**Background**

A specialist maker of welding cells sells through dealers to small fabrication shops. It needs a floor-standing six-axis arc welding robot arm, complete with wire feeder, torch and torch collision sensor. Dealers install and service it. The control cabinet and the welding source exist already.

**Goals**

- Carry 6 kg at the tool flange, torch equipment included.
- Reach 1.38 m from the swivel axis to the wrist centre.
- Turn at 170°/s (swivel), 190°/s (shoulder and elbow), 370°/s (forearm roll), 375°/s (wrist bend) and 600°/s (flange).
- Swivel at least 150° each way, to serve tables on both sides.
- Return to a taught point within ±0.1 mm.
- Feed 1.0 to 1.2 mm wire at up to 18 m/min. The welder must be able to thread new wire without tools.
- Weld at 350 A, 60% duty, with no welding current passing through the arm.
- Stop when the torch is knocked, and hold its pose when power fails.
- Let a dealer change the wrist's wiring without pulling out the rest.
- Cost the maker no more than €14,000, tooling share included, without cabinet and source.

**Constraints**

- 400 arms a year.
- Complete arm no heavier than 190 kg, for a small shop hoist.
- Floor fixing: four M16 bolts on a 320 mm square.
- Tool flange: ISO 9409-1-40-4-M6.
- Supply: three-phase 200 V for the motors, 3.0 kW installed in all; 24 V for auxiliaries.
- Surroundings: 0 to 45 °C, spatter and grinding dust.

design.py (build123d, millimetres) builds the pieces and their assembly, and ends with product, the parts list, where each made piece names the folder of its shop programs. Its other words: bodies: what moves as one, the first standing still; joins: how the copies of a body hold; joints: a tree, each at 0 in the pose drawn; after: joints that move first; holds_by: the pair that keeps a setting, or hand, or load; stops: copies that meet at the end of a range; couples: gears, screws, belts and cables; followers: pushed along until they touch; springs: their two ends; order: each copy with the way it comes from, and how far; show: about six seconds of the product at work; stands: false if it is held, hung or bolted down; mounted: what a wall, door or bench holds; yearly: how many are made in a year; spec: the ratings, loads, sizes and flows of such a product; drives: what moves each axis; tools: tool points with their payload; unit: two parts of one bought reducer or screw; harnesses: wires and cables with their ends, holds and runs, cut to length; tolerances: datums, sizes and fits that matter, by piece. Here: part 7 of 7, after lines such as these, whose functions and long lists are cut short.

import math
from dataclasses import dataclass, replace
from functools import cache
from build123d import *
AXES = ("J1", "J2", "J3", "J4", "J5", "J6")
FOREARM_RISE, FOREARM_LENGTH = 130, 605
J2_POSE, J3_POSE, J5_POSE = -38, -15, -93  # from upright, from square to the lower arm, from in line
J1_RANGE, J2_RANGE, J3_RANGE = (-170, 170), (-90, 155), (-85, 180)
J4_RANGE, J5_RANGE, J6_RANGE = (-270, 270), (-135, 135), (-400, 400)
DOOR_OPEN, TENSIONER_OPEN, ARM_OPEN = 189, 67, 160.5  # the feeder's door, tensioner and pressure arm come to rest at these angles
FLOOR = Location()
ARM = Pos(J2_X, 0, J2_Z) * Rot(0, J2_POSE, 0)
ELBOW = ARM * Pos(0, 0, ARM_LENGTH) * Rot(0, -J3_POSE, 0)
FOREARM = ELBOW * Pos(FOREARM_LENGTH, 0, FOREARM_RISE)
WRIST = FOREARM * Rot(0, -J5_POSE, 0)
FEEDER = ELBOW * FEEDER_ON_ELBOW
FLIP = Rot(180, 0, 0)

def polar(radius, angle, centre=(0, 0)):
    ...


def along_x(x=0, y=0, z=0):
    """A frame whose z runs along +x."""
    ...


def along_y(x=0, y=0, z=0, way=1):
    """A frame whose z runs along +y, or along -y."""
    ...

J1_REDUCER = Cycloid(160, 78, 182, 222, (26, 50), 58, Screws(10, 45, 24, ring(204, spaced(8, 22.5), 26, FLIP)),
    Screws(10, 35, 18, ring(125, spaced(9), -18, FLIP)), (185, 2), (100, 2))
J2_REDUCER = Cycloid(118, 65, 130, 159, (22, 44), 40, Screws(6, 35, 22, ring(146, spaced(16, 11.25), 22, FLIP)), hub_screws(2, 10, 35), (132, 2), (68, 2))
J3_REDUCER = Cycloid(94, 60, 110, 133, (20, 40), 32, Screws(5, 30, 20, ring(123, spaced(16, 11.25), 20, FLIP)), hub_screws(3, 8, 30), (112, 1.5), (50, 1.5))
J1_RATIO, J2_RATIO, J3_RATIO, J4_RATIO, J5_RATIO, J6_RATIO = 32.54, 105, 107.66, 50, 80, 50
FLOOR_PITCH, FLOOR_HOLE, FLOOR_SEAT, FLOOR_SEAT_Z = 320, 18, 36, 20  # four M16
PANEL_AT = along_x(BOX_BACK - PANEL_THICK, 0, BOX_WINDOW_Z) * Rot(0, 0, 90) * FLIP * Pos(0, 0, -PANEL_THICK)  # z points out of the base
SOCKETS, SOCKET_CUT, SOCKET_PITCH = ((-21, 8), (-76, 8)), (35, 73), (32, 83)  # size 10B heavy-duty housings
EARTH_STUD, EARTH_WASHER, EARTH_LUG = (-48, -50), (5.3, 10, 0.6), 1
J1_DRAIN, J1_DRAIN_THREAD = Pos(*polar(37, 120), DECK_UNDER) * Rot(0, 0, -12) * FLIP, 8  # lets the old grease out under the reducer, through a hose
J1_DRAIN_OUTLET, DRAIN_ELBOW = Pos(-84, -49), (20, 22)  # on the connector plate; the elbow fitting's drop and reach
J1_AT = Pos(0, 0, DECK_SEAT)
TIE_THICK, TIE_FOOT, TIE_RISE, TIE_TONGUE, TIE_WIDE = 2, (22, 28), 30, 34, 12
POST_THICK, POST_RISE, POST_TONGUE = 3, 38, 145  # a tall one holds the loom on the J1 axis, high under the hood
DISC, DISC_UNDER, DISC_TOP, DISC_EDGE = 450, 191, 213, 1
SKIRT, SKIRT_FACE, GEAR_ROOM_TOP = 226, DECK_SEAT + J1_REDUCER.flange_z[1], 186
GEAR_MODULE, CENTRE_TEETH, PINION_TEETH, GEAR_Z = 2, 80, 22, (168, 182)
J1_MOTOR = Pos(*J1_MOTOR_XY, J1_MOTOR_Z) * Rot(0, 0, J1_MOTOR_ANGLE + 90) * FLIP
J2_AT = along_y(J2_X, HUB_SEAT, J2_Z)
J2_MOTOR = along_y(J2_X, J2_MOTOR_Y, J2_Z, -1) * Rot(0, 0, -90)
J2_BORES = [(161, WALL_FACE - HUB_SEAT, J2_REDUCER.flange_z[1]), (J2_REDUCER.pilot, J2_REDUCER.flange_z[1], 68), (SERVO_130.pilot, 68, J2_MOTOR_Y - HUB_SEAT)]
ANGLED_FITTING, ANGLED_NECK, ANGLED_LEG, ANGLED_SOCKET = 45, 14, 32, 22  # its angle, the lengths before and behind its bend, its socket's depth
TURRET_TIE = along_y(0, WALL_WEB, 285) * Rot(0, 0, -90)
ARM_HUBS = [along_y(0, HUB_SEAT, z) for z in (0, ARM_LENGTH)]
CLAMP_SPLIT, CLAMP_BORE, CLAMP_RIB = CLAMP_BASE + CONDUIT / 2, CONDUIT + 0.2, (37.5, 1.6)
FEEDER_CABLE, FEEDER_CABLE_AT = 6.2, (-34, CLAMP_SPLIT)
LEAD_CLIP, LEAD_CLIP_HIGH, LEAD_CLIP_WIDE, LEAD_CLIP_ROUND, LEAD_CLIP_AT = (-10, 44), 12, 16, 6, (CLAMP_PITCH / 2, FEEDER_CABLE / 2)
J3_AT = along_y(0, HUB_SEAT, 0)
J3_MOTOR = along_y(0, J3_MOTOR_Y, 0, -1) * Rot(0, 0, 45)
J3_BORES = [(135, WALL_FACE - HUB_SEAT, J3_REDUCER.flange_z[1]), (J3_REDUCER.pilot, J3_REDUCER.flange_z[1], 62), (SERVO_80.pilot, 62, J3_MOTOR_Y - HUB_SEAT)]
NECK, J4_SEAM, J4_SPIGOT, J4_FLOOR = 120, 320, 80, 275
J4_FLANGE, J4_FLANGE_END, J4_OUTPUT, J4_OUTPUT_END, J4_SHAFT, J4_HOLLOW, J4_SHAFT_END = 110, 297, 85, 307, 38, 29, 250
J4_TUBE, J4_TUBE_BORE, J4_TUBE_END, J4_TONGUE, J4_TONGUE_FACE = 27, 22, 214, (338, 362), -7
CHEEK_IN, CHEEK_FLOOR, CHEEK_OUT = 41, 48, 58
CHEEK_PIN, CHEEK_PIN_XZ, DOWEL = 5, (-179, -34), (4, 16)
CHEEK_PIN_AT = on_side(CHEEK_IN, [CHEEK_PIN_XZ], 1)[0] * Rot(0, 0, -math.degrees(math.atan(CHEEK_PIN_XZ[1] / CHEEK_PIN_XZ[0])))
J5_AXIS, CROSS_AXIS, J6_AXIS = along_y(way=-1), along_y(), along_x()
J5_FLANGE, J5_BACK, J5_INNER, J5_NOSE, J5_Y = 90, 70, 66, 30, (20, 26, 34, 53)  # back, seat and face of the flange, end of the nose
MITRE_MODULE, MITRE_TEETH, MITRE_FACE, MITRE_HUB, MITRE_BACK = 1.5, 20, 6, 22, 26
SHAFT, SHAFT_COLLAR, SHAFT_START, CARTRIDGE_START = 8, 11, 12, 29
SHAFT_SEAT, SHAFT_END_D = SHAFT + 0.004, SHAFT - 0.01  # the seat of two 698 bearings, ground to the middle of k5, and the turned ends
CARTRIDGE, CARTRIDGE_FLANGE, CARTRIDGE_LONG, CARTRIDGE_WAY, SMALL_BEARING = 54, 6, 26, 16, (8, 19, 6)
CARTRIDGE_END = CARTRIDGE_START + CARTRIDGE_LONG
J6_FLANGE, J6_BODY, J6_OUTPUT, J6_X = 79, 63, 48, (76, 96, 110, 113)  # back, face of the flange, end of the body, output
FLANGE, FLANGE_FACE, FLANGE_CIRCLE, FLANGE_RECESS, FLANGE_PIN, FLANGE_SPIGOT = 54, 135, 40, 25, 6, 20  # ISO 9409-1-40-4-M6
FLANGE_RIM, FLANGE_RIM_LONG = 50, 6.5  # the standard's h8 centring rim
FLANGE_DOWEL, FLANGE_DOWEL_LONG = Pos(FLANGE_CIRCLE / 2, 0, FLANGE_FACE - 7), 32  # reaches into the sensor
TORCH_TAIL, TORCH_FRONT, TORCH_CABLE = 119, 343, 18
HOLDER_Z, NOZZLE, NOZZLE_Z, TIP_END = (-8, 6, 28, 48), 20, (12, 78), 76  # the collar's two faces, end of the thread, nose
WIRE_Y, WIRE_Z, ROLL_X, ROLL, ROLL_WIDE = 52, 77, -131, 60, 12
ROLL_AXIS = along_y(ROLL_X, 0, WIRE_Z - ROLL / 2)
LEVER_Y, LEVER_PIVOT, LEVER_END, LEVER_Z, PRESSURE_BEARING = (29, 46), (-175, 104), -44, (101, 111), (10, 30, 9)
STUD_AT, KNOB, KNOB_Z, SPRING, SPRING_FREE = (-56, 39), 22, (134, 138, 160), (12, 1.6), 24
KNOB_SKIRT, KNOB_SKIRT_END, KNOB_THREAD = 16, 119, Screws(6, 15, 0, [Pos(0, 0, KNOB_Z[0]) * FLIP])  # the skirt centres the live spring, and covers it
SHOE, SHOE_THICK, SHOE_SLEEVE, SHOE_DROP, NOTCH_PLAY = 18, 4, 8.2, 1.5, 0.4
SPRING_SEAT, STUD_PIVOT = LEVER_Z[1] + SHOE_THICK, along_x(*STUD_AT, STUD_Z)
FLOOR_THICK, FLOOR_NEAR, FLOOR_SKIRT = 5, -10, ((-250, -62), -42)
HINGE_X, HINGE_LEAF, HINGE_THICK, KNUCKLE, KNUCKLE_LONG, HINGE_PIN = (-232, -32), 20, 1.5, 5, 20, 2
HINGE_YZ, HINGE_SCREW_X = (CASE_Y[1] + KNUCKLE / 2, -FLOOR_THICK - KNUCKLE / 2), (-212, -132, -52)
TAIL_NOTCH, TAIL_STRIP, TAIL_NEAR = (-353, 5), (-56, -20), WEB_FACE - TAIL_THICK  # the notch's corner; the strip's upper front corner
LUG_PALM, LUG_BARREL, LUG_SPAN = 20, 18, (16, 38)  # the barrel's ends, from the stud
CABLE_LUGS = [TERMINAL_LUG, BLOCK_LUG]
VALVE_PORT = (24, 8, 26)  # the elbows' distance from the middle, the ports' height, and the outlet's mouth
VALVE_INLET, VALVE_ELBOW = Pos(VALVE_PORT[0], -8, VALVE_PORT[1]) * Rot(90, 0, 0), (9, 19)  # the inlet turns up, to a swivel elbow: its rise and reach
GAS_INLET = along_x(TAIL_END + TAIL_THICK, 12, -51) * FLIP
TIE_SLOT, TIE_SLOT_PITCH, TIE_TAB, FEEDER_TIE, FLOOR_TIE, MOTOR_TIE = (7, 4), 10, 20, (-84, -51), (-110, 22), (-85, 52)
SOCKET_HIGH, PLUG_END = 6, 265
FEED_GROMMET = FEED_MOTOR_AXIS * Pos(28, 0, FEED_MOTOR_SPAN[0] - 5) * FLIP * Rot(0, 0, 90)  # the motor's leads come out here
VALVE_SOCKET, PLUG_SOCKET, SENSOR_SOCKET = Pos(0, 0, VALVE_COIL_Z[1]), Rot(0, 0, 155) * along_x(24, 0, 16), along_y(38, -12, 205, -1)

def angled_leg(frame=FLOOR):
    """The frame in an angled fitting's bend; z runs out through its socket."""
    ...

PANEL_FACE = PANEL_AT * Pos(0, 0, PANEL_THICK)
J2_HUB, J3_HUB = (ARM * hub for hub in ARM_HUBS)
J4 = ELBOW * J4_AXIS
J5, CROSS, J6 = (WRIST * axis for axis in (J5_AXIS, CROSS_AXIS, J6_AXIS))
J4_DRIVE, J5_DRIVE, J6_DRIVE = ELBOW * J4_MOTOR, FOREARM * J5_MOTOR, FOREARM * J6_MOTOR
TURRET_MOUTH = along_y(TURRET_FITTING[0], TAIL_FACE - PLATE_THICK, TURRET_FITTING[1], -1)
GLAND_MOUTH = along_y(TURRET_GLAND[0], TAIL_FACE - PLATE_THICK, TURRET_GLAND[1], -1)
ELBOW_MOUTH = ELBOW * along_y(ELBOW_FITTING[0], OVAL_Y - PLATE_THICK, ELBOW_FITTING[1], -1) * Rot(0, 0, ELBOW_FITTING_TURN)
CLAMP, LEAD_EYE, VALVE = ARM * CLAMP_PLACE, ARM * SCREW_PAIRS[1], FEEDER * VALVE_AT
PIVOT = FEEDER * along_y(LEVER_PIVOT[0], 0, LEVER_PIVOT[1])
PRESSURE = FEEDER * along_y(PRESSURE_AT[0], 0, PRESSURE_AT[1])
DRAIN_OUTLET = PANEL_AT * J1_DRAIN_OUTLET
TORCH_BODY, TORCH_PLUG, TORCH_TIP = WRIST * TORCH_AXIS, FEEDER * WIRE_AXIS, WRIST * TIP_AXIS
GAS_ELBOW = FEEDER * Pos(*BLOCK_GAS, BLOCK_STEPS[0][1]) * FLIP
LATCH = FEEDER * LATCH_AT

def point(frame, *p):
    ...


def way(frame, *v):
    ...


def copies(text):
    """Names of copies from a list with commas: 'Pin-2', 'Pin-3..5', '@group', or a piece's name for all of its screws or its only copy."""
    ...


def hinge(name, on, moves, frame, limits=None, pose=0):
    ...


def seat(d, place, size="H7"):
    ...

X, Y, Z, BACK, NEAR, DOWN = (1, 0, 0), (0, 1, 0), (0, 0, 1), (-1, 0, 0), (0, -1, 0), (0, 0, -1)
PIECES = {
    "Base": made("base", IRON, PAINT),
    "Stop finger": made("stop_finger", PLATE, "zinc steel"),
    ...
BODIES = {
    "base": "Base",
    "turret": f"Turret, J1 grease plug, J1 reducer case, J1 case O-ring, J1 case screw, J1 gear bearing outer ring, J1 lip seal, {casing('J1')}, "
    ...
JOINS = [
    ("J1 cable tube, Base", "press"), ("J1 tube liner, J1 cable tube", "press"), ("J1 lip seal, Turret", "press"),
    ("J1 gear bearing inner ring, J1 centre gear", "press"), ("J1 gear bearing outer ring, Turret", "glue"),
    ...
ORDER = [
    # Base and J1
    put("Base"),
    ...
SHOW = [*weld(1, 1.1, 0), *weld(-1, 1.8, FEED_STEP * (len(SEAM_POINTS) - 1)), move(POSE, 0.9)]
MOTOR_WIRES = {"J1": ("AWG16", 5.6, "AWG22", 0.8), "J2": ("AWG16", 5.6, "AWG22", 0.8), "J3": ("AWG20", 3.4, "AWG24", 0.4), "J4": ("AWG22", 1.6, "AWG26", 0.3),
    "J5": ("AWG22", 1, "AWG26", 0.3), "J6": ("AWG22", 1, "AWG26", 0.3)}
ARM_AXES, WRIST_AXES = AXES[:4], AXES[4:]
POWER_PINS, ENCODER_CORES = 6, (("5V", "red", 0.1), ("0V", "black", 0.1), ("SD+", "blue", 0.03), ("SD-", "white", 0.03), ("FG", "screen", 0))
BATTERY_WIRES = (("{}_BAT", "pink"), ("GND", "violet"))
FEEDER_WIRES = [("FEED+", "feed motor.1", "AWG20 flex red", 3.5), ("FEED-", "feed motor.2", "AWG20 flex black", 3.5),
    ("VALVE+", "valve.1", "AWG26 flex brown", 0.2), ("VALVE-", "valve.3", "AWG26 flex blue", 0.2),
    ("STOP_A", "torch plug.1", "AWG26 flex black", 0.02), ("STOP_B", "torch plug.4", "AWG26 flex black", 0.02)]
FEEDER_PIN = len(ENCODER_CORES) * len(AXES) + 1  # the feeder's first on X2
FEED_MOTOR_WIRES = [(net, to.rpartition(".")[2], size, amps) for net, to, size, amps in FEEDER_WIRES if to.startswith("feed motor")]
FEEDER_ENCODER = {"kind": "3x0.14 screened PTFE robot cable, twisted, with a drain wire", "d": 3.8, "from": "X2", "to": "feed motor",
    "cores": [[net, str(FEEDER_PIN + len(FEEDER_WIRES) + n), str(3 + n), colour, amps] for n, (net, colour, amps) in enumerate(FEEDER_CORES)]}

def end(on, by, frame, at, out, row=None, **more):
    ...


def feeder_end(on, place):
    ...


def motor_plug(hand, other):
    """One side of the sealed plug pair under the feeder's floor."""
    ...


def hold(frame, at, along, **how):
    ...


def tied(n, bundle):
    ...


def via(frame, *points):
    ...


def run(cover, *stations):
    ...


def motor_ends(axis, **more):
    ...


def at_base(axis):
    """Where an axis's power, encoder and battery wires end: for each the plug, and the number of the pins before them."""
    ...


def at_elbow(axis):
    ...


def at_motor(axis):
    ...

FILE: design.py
def motor_wires(axis, source, sink):
    phase, amps, brake, brake_amps = MOTOR_WIRES[axis]
    power = [("{}_U", phase, "red", amps), ("{}_V", phase, "white", amps), ("{}_W", phase, "black", amps), ("{}_PE", phase, "green-yellow", 0),
        ("{}_BRAKE+", brake, "yellow", brake_amps), ("{}_BRAKE-", brake, "brown", brake_amps)]
    battery = [(net, "AWG26", colour, 0.001) for net, colour in BATTERY_WIRES]
    for wires, (a, before_a), (b, before_b) in zip((power, battery), source(axis)[::2], sink(axis)[::2]):
        for pin, (net, size, colour, current) in enumerate(wires, 1):
            yield [net.format(axis), f"{a}.{before_a + pin}", f"{b}.{before_b + pin}", f"{size} flex {colour}", current]


def encoder_cable(axis, source, sink):
    (a, before_a), (b, before_b) = source(axis)[1], sink(axis)[1]
    return {"kind": "4x0.14 screened PTFE robot cable, two twisted pairs and a drain wire", "d": 4.1, "from": a, "to": b,
        "cores": [[f"{axis}_{net}", str(before_a + pin), str(before_b + pin), colour, amps] for pin, (net, colour, amps) in enumerate(ENCODER_CORES, 1)]}


def inline(hand, other):
    """One side of the two plug pairs between the arm's loom and the wrist's."""
    return {name: {"body": "elbow", "by": plug, "at": point(ELBOW, *at), "out": way(ELBOW, hand, 0, 0), "row": way(ELBOW), "mates": f"{other}.{name}"}
        for name, plug, at in WRIST_PAIRS}


def tails(axes):
    return [run("sleeve" if axis == "J2" else None, f"{axis} fork", length, f"{axis} {name}") for axis in axes
        for name, length in zip(("power", "encoder"), TAILS[axis])]


LOWER_LOOP = [(-117, -170, 240), (-72, -210, 230), (-6, -235, 232), (52, -240, 246), (97, -230, 273), (136, -210, 310), (161, -180, 352), (168, -150, 396), (160, -127, 441), (142, -117, 473)]
LOWER_LEAD = [(-90, -125, 246), (-62, -168, 248), (-10, -195, 256), (42, -200, 272), (86, -188, 302), (120, -168, 345), (134, -145, 400), (120, -122, 450)]
UPPER_LOOP = [(-173, -117, 829), (-181, -141, 859), (-165, -196, 897), (-133, -257, 930), (-100, -284, 969), (-79, -264, 1007), (-72, -196, 1045)]
TORCH_ARCH = [(185, 50, 1483), (241, 46, 1519), (301, 40, 1536), (360, 30, 1501), (403, 22, 1431), (429, 14, 1345), (451, 8, 1261)]
CONDUIT_SIZE, MOTOR_PLUG = "conduit 30", (MOTOR_TIE[0] - 65, MOTOR_TIE[1], -13)
TAILS = {"J1": (38, 70), "J2": (66, 85), "J3": (46, 55), "J4": (75, 35), "J5": (31, 44), "J6": (38, 46)}  # from each motor's fork to its two plugs
WRIST_PAIRS = (("wrist power", "Micro-Fit 2x6", (92, -37, 149)), ("wrist signal", "Nano-Fit 2x7", (92, -24, 153)))
# The encoder cables bear 490 degrees a metre each way. J1 twists 365 mm of them along its axis, up to the loom post;
# J4 has 575 mm free, which is led in round its axis and settles as a loop in the elbow
WRIST_COIL = [(92 + 5.5 * k, *polar(30, 270 + 45 * k, (8, 138))) for k in range(17)]
ARM_WAYS = [(axis, at_base, at_motor if axis in ARM_AXES else at_elbow) for axis in AXES]
WRIST_WAYS = [(axis, at_elbow, at_motor) for axis in WRIST_AXES]

ARM_LOOM = {
    "name": "Arm loom",
    "after": "Clamp locating screw-1",
    "ends": {
        **{f"X{n}": end("Connector plate", "heavy-duty 42", PANEL_FACE, (*at, -10), DOWN, drawn=f"Panel connector-{n}", amps=10, keyed="coding pins")
            for n, at in enumerate(SOCKETS, 1)},
        "earth": end("Earth screw", "ring M5", PANEL_AT, (*EARTH_STUD, -EARTH_WASHER[2]), X, DOWN),
        "battery": {"board": "Battery board-1", "ref": "J1"},
        **{name: socket for axis in ARM_AXES for name, socket in motor_ends(axis)},
        **inline(1, "Wrist loom"),
        "feed motor": {**motor_plug(-1, "Feed motor lead"), "fitted_in_place": True, "after": "Torch plug screw-1"},
        "valve": feeder_end("Valve coil", VALVE * VALVE_SOCKET),
        "torch plug": feeder_end("Torch plug", TORCH_PLUG * PLUG_SOCKET),
    },
    "holds": {
        "base fork": hold(FLOOR, (-195, 0, 45), (1, 0, -0.4)),
        "base tie": tied(1, 20),
        "turret tie": hold(TURRET_TIE, (TIE_FOOT[0] / 2 + POST_TONGUE - 13, 0, POST_RISE + POST_THICK + 10.3), X, tie="Loom post-1"),
        "turret fork": hold(FLOOR, (-66, -14, 420), DOWN),
        "J1 fork": hold(FLOOR, (-150, 20, 320), DOWN),
        "disc tie": tied(2, 16),
        "J2 fork": hold(FLOOR, (150, 122, 252), (1, 0.1, 0.2)),
        "turret fitting": hold(TURRET_MOUTH, (0, 0, 24), Z, by="Conduit fitting-1"),
        "clamp": hold(CLAMP, (0, CLAMP_SPLIT, 0), Z, by="Conduit clamp-1"),
        "elbow fitting": hold(angled_leg(ELBOW_MOUTH), (0, 0, ANGLED_LEG - 12), DOWN, by="Angled fitting-1"),
        "elbow fork": hold(ELBOW, (134, -33, 147), (-0.9, 0.45, 0)),
        "motor fork": hold(ELBOW, (86, -20, 90), (-0.5, 0.8, -0.3)),
        "J3 fork": hold(ELBOW, (68, 14, 72), (-0.6, 0.6, -0.55)),
        "J4 fork": hold(ELBOW, (78, 36, 78), (0.9, 0.3, -0.2)),
        "gland": hold(GLAND_MOUTH, (0, 0, 12), Z, by="Cable gland-1"),
        "eye": hold(CLAMP, (*FEEDER_CABLE_AT, 0), Z, by="Conduit clamp-1"),
        "clip": hold(LEAD_EYE, (*LEAD_CLIP_AT, 0), Z, by="Lead clip-1"),
        "feeder tie": hold(FEEDER, (FEEDER_TIE[0], TAIL_NEAR - 3.5, FEEDER_TIE[1]), X, tie="Feeder tail-1", after="Feeder screw-1"),
        "floor tie": hold(FEEDER, (*FLOOR_TIE, -FLOOR_THICK - 3.5), (-1, 0, 0), tie="Feeder floor-1", after="Feeder screw-1"),
    },
    "runs": [
        *(run(None, name, length, "base fork") for name, length in (("X1", 85), ("X2", 120), ("earth", 90), ("battery", 110))),
        run("ties", "base fork", 105, "base tie"),
        run("braid", "base tie", 490, via(FLOOR, (-45, 0, 25), (0, 0, 70), (0, 0, 220)), "turret tie"),
        run("ties", "turret tie", 115, via(FLOOR, (-33, -7, 462)), "turret fork"),
        run("ties", "turret fork", 265, via(FLOOR, (-85, -14, 350), (-120, -8, 290), (-130, -25, 250)), "turret fitting"),
        run("braid", "turret fork", 155, via(FLOOR, (-100, -10, 380), (-142, 12, 358)), "J1 fork"),
        run("conduit 13", "turret fork", 365, via(FLOOR, (-45, 0, 380), (-18, 28, 352), (15, 65, 320), (10, 100, 260), (43, 108, 230)), "disc tie", 38, "J2 fork"),
        run(CONDUIT_SIZE, "turret fitting", 705, via(FLOOR, *LOWER_LOOP), "clamp"),
        run(CONDUIT_SIZE, "clamp", 912, via(ARM, (-110, -112, 260), (-70, -110, 350), (-100, -112, 453)), via(FLOOR, *UPPER_LOOP), "elbow fitting"),
        run(None, "elbow fitting", 78, "elbow fork"),
        *(run(None, "elbow fork", length, name) for (name, *_), length in zip(WRIST_PAIRS, (39, 41))),
        run("braid", "elbow fork", 80, via(ELBOW, (116, -34, 128), (106, -35, 103)), "motor fork"),
        run("braid", "motor fork", 43, "J3 fork"),
        run(None, "motor fork", 80, via(ELBOW, (62, 12, 86)), "J4 fork"),
        *tails(ARM_AXES),
        run("sleeve", "turret fork", 225, via(FLOOR, (-75, -25, 350), (-88, -25, 265)), "gland", 540, via(FLOOR, *LOWER_LEAD), "eye", 325, "clip",
            497, via(FLOOR, (-205, -96, 870), (-200, -88, 950), (-175, -60, 1030), (-124, -28, 1100)), "feeder tie"),
        run("sleeve", "feeder tie", 135, via(FEEDER, (-52, -21, -42), (-40, -6, -30), (-55, 16, -18)), "floor tie"),
        run("sleeve", "floor tie", 225, via(FEEDER, (-200, 20, -14), (-300, 16, -16)), "valve"),
        run("sleeve", "floor tie", 180, via(FEEDER, (-190, 12, -16), (-228, 28, -18), (-214, 52, -15)), "feed motor"),
        run("sleeve", "feeder tie", 155, via(FEEDER, (-40, -22, -42), (-12, -6, -30), (8, 10, -6)), "torch plug"),
    ],
    "wires": [
        *(wire for ways in ARM_WAYS for wire in motor_wires(*ways)),
        ["PE", "X1.37", "earth.1", "AWG14 flex green-yellow", 0],  # this is the connector's leading earth contact, which has no number
        *([net, f"X2.{pin}", to, size, amps] for pin, (net, to, size, amps) in enumerate(FEEDER_WIRES, FEEDER_PIN)),
    ],
    "cables": [*(encoder_cable(*ways) for ways in ARM_WAYS), FEEDER_ENCODER],
}

WRIST_LOOM = {
    "name": "Wrist loom",
    "after": "Grease plug-1",
    "ends": {**inline(-1, "Arm loom"), **dict(motor_ends("J5", after="Motor plate screw-1")), **dict(motor_ends("J6", after="Motor plate screw-4"))},
    "holds": {
        "wrist fork": hold(ELBOW, (46, -30, 147), (-0.85, -0.15, -0.5)),
        "elbow tie": tied(3, 11),
        "forearm tie": hold(J4, (-5, 0, sum(J4_TONGUE) / 2), Z, tie="J4 cable tube-1"),
        "J5 fork": hold(FOREARM, (-243, 0, -5), X),
        "J6 fork": hold(FOREARM, (-172, -8, 32), (1, -0.2, 0)),
    },
    "runs": [
        *(run(None, name, 41, "wrist fork") for name, *_ in WRIST_PAIRS),
        run("braid", "wrist fork", 190, via(ELBOW, (20, -36, 124), (0, -26, 96), (6, 6, 92), (34, 6, 112)), "elbow tie",
            575, via(ELBOW, *WRIST_COIL, (200, 10, 125), (220, 0, FOREARM_RISE), (300, 0, FOREARM_RISE)), "forearm tie"),
        run(None, "forearm tie", 12, "J5 fork"),
        run(None, "J5 fork", 90, via(FOREARM, (-215, -5, 27)), "J6 fork"),
        *tails(WRIST_AXES),
    ],
    "wires": [wire for ways in WRIST_WAYS for wire in motor_wires(*ways)],
    "cables": [encoder_cable(*ways) for ways in WRIST_WAYS],
}

FEED_MOTOR_LEAD = {  # the motor comes with it
    "name": "Feed motor lead",
    "after": "Torch plug screw-1",
    "ends": {"feed motor": motor_plug(1, "Arm loom"), "motor": end("Feed gearbox", "lead", FEEDER * FEED_GROMMET, (0, 0, 3), Z, X, pitch=1.2)},
    "holds": {"motor tie": hold(FEEDER, (*MOTOR_TIE, -FLOOR_THICK - 3.5), X, tie="Feeder floor-1")},
    "runs": [run("sleeve", "feed motor", 32, "motor tie", 262, via(FEEDER, (-58, 38, -11), (-52, 5, -8), (-57, -15, 20), (-71, -30, 55), (-99, -46, 82)), "motor")],
    "wires": [[net, f"feed motor.{pin}", f"motor.{pin}", size, amps] for net, pin, size, amps in FEED_MOTOR_WIRES],
    "cables": [{**FEEDER_ENCODER, "from": "feed motor", "to": "motor", "cores": [[net, pin, pin, *core] for net, _, pin, *core in FEEDER_ENCODER["cores"]]}],
}

WELDING_LEAD = {
    "name": "Welding lead",
    "after": "Terminal nut-1",
    "ends": {  # the inner lug is crimped on when the lead has been drawn through its grommet
        name: end(on, "ring M8", FEEDER * place, (LUG_SPAN[1], 0, LUG_BARREL / 2 + 0.5), X, drawn=f"Cable lug-{n}", fitted_in_place=n == 2, mm2=95)
        for n, name, on, place in zip((1, 2), ("terminal", "block"), ("Terminal bolt", "Power block bolt"), CABLE_LUGS)
    },
    "runs": [{**run(None, "terminal", 344, via(FEEDER, (-236, -48, -41), (-188, -45, -40), (-143, -42, -44), (-97, -39, -50), (-58, -35, -45),
        (-32, -17, -36), (-25, 12, -36), (-35, 42, -34), (-42, 58, -12)), "block"),
        "dressed": True}],
    "wires": [["WELD+", "terminal.1", "block.1", "95 mm2 silicone black", 270]],
}

TORCH_LEAD = {
    "name": "Torch cable",
    "after": "Torch plug screw-1",
    "ends": {"plug": end("Torch plug", "mould", TORCH_PLUG, (0, 0, PLUG_END), Z), "torch": end("Torch body", "mould", TORCH_BODY, (0, 0, TORCH_TAIL), DOWN)},
    "runs": [run("bonded", "plug", 625, list(map(list, TORCH_ARCH)), "torch")],
    "cables": [
        {"kind": "torsion-rated MIG torch robot cable 350 A with wire liner and gas way", "d": TORCH_CABLE - 2, "from": "plug", "to": "torch", "amps": 350},
        {"kind": "2x0.14 robot cable", "d": 3, "from": "plug", "to": "torch",
            "cores": [["STOP_A", "1", "1", "red", 0.02], ["STOP_B", "2", "2", "white", 0.02]]},
    ],
}

SENSOR_LEAD = {
    "name": "Sensor lead",
    "after": "Neck set screw-1",
    "ends": {
        "torch": end("Torch body", "lead", TORCH_BODY, (0, -18, 256), (-0.5, -1, 0), pitch=1.5),
        "sensor": end("Collision sensor", "M8 3", J6 * SENSOR_SOCKET, (0, 0, SOCKET_HIGH), Z, X),
    },
    "runs": [{**run("sleeve", "torch", 153, via(WRIST, (268, 34, 92), (258, 22, 60), (246, 40, 40), (222, 62, 38)), "sensor"), "dressed": True}],
    "wires": [["STOP_A", "torch.1", "sensor.1", "AWG26 flex red", 0.02], ["STOP_B", "torch.2", "sensor.4", "AWG26 flex white", 0.02]],
}


def hose(name, after, a, b, *route, d=6):
    cable = {"kind": f"black PU hose {d}x{d - 2}", "d": d, "from": "a", "to": "b"}
    return {"name": name, "after": after, "ends": {"a": a, "b": b}, "runs": [["a", *route, "b"]], "cables": [cable]}


VALVE_MOUTH = VALVE * VALVE_INLET * along_y(0, VALVE_ELBOW[1], VALVE_ELBOW[0])
VALVE_IN, VALVE_OUT = end("Valve elbow", "fitting", VALVE_MOUTH, (0, 0, 0), Z), end("Gas valve", "fitting", VALVE, (-VALVE_PORT[0], 0, VALVE_PORT[2]), Z)
GAS_IN, GAS_OUT = end("Gas inlet", "fitting", FEEDER * GAS_INLET, (0, 0, -16), DOWN), end("Gas push-in fitting", "fitting", GAS_ELBOW, (0, 0, 20), Z)
GREASE_IN = end("Drain fitting", "fitting", J1_DRAIN, (-DRAIN_ELBOW[1], 0, DRAIN_ELBOW[0]), BACK)
GREASE_OUT = end("Grease outlet", "fitting", DRAIN_OUTLET, (0, 0, -16), DOWN, after="Connector plate screw-1")  # pushed in from under the base
HARNESSES = [
    ARM_LOOM,
    WRIST_LOOM,
    hose("Grease drain hose", "Drain fitting-1", GREASE_IN, GREASE_OUT, 220, d=8),
    FEED_MOTOR_LEAD,
    WELDING_LEAD,
    hose("Gas supply hose", "Lock nut-2", GAS_IN, VALVE_IN, 105, *via(FEEDER, (-375, 2, -46), (-366, -7, -22))),
    hose("Gas hose", "Terminal nut-1", VALVE_OUT, GAS_OUT, 465, *via(FEEDER, (-345, 42, -28), (-295, 44, -35), (-200, 58, -26), (-70, 74, -30), (-30, 74, -32), (-20, 61, -10))),
    TORCH_LEAD,
    SENSOR_LEAD,
]

product = {
    "name": "Six-axis arc welding robot arm",
    "yearly": 400,
    "pieces": PIECES,
    "bodies": {name: copies(text) for name, text in BODIES.items()},
    "joins": [[*copies(pair), how] for pair, how in JOINS],
    "joints": [
        hinge("J1", "base", "turret", J1_AT, J1_RANGE),
        hinge("J2", "turret", "lower arm", J2_AT, J2_RANGE, J2_POSE),
        # The ranges are the bare arm's; with feeder and torch on, the control keeps them off the turret and the forearm
        hinge("J3", "lower arm", "elbow", J3_HUB * FLIP, J3_RANGE, J3_POSE),
        hinge("J4", "elbow", "forearm", J4 * Pos(0, 0, J4_FLANGE_END), J4_RANGE),
        hinge("J5", "forearm", "wrist", J5, J5_RANGE, J5_POSE),
        hinge("J6", "wrist", "flange", J6 * Pos(0, 0, J6_X[2]), J6_RANGE),
        hinge("J1 centre gear", "turret", "J1 centre gear", Pos(0, 0, GEAR_Z[1])),
        hinge("J1 rotor", "turret", "J1 rotor", J1_MOTOR),
        hinge("J2 rotor", "turret", "J2 rotor", J2_MOTOR * FLIP),
        hinge("J3 rotor", "elbow", "J3 rotor", ELBOW * J3_MOTOR),
        hinge("J4 input", "elbow", "J4 input", J4 * Pos(0, 0, J4_FLOOR)),
        hinge("J4 rotor", "elbow", "J4 rotor", J4_DRIVE),
        hinge("J5 input", "forearm", "J5 input", J5 * Pos(0, 0, CHEEK_IN)),
        hinge("J5 rotor", "forearm", "J5 rotor", J5_DRIVE),
        hinge("J6 input", "wrist", "J6 input", J6 * Pos(0, 0, CARTRIDGE_END)),
        hinge("J6 cross shaft", "wrist", "J6 cross shaft", CROSS * Pos(0, 0, CHEEK_IN)),
        hinge("J6 rotor", "forearm", "J6 rotor", J6_DRIVE),
        hinge("wire feed", "elbow", "feed roll", FEEDER * ROLL_AXIS),
        # To thread wire: a quarter turn of the latch, the door down, the tensioner out, the arm up
        {**hinge("door latch", "feeder door", "door latch", LATCH * FLIP, (0, 90)), "holds_by": copies("Latch housing, Latch wing")},
        {**hinge("feeder door", "elbow", "feeder door", FEEDER * along_x(sum(HINGE_X) / 2, *HINGE_YZ) * FLIP, (0, DOOR_OPEN)), "after": {"door latch": 90},
            "holds_by": copies("Latch cam, Feeder back plate")},
        {**hinge("tensioner", "elbow", "tensioner", FEEDER * STUD_PIVOT * FLIP, (0, TENSIONER_OPEN)), "after": {"door latch": 90, "feeder door": DOOR_OPEN},
            "holds_by": copies("Pressure shoe, Pressure arm")},
        {"name": "pressure shoe", "type": "slide", "on": "tensioner", "moves": "pressure shoe", "at": point(FEEDER, *STUD_AT, LEVER_Z[1]), "axis": way(FEEDER),
            "range": [-SHOE_DROP, KNOB_SKIRT_END - SPRING_SEAT]},
        {**hinge("pressure arm", "elbow", "pressure arm", PIVOT * Pos(0, 0, STUD_AT[1]) * FLIP, (0, ARM_OPEN)),
            "after": {"door latch": 90, "feeder door": DOOR_OPEN, "tensioner": TENSIONER_OPEN}, "holds_by": copies("Pressure shoe, Pressure arm")},
        hinge("pressure roll", "pressure arm", "pressure roll", PRESSURE * Pos(0, 0, WIRE_Y)),
    ],

    "couples": [
        {"follows": "J1 centre gear", "drive": "J1", "ratio": -J1_RATIO, "between": copies("J1 centre gear, J1 reducer carrier"), "unit": True},
        {"follows": "J1 rotor", "drive": "J1 centre gear", "ratio": CENTRE_TEETH / PINION_TEETH, "between": copies("J1 pinion, J1 centre gear")},
        {"follows": "J2 rotor", "drive": "J2", "ratio": J2_RATIO, "between": copies("J2 input gear, J2 reducer carrier"), "unit": True},
        {"follows": "J3 rotor", "drive": "J3", "ratio": -J3_RATIO, "between": copies("J3 input gear, J3 reducer carrier"), "unit": True},
        {"follows": "J4 input", "drive": "J4", "ratio": -J4_RATIO, "between": copies("J4 wave generator, J4 reducer output"), "unit": True},
        {"follows": "J4 rotor", "drive": "J4 input", "between": copies("J4 motor pulley, J4 pulley"), "belt": "J4 belt-1"},
        {"follows": "J5 input", "drive": "J5", "ratio": J5_RATIO + 1, "between": copies("J5 wave generator, J5 reducer case"),
            "unit": True},  # the flexspline stands still
        {"follows": "J5 rotor", "drive": "J5 input", "between": copies("Motor pulley-1, Wrist pulley-1"), "belt": "J5 belt-1"},
        {"follows": "J6 input", "drive": "J6", "ratio": -J6_RATIO, "between": copies("J6 wave generator, J6 reducer output"), "unit": True},
        {"follows": "J6 cross shaft", "drive": "J6 input", "ratio": -1, "between": copies("Mitre gear-1, Mitre gear-2")},
        {"follows": "J6 rotor", "drive": "J6 cross shaft", "between": copies("Motor pulley-2, Wrist pulley-2"), "belt": "J6 belt-1"},
        {"follows": "pressure roll", "drive": "wire feed", "between": copies("Pressure roll outer ring, Feed roll"),
            "friction": True},
    ],
    "stops": [
        {"joint": "feeder door", "at": DOOR_OPEN, "between": copies("Latch wing, Elbow housing")},
        {"joint": "tensioner", "at": TENSIONER_OPEN, "between": copies("Pressure shoe, Power block")},
        {"joint": "pressure arm", "at": ARM_OPEN, "between": copies("Pressure arm, Feeder back plate")},
    ],
    "followers": [{"joint": "pressure shoe", "between": copies("Pressure shoe, Pressure arm"), "toward": -1}],
    "springs": [{"copy": "Pressure spring-1", "from": ["pressure shoe", point(FEEDER, *STUD_AT, SPRING_SEAT)],
        "to": ["tensioner", point(FEEDER, *STUD_AT, KNOB_Z[0])]}],
    "drives": [
        {"joint": "J1", "by": copies("J1 motor stator, J1 motor rotor"), "rated": 300, "peak": 900, "speed": 170, "brake": True},
        {"joint": "J2", "by": copies("J2 motor stator, J2 motor rotor"), "rated": 400, "peak": 1000, "speed": 190, "brake": True},
        {"joint": "J3", "by": copies("J3 motor stator, J3 motor rotor"), "rated": 165, "peak": 490, "speed": 190, "brake": True},
        # The hollow reducer's seals take about half of the J4 motor's rated torque
        {"joint": "J4", "by": copies("J4 motor stator, J4 motor rotor"), "rated": 20, "peak": 58, "speed": 370, "brake": True},
        {"joint": "J5", "by": copies("Wrist motor stator-1, Wrist motor rotor-1"), "rated": 19, "peak": 51, "speed": 375, "brake": True},
        {"joint": "J6", "by": copies("Wrist motor stator-2, Wrist motor rotor-2"), "rated": 12, "peak": 34, "speed": 600, "brake": True, "with": "J5"},
        {"joint": "wire feed", "by": copies("Feed gearbox, Feed shaft"), "rated": 4, "peak": 8, "speed": 720},
    ],
    "tools": [{"on": "Tool flange-1", "at": point(WRIST, FLANGE_FACE, 0, 0), "payload_kg": 6}],  # all that the flange carries: sensor, bracket and torch are part of it
    "order": ORDER,
    "harnesses": HARNESSES,
    "tolerances": {
        "Turret": {"general": "ISO 2768-mK", "features": [seat(J1_REDUCER.pilot, Pos(0, 0, SKIRT_FACE + 10)),
            seat(J2_REDUCER.pilot, J2_AT * Pos(0, 0, J2_BORES[1][1] + 10))]},
        "Elbow housing": {"general": "ISO 2768-mK", "features": [seat(J3_REDUCER.pilot, J3_AT * Pos(0, 0, J3_BORES[1][1] + 10))]},
        "Tool flange": {"general": "ISO 2768-fH", "features": [seat(FLANGE_RIM, Pos(0, 0, FLANGE_FACE - 3), "h8"),
            seat(FLANGE_RECESS, Pos(0, 0, FLANGE_FACE - 3)), seat(FLANGE_PIN, FLANGE_DOWEL * Pos(0, 0, 4))]},
        "Forearm": {"general": "ISO 2768-mK", "features": [seat(J5_NOSE, J5_AXIS * Pos(0, 0, CHEEK_IN + 3)), seat(CHEEK_PIN, CHEEK_PIN_AT * Pos(0, 0, -5))]},
        "Lower arm": {"general": "ISO 2768-mK", "features": [seat(r.carrier, hub * Pos(0, 0, 3)) for hub, r in zip(ARM_HUBS, (J2_REDUCER, J3_REDUCER))]},
        **{shaft: {"general": "ISO 2768-mK", "features": [seat(SHAFT_SEAT, Pos(0, 0, CARTRIDGE_START + CARTRIDGE_LONG / 2), "js5"),  # this is 8 k5
            *(seat(SHAFT_END_D, Pos(0, 0, z), "h8") for z in (MITRE_BACK - 5, CARTRIDGE_END + 5))]} for shaft in ("Cross shaft", "J6 shaft")},
    },
    "show": SHOW,
    "stands": False,
    "mounted": ["Base-1"],
    "spec": {
        "grams": 169000,  # 160 kg for the arm, and an estimated 9 kg for feeder, sensor and torch
        "size": [None, DISC, None],
        "celsius": [0, 45],
        "volts": 200,
        "watts": 3000,
        "mates": [["Tool flange-1", f"PCD {FLANGE_CIRCLE}"], ["Base-1", f"holes {FLOOR_PITCH}"]],
        "flows": [
            {"of": "argon", "bar": 4, "in": point(VALVE_MOUTH, 0, 0, -2), "out": point(VALVE, -VALVE_PORT[0], 0, VALVE_PORT[2] - 2), "bore": 2},
            {"of": "argon", "bar": 0.1, "in": point(TORCH_BODY, 0, 0, TORCH_TAIL + 2), "out": point(TORCH_TIP, 6, 0, NOZZLE_Z[1] - 2),
                "bore": 1.5},
        ],
        "loads": [{"on": "Tool flange-1", "newtons": 60, "way": DOWN, "at": point(WRIST, FLANGE_FACE, 0, 0)}],
    },
}
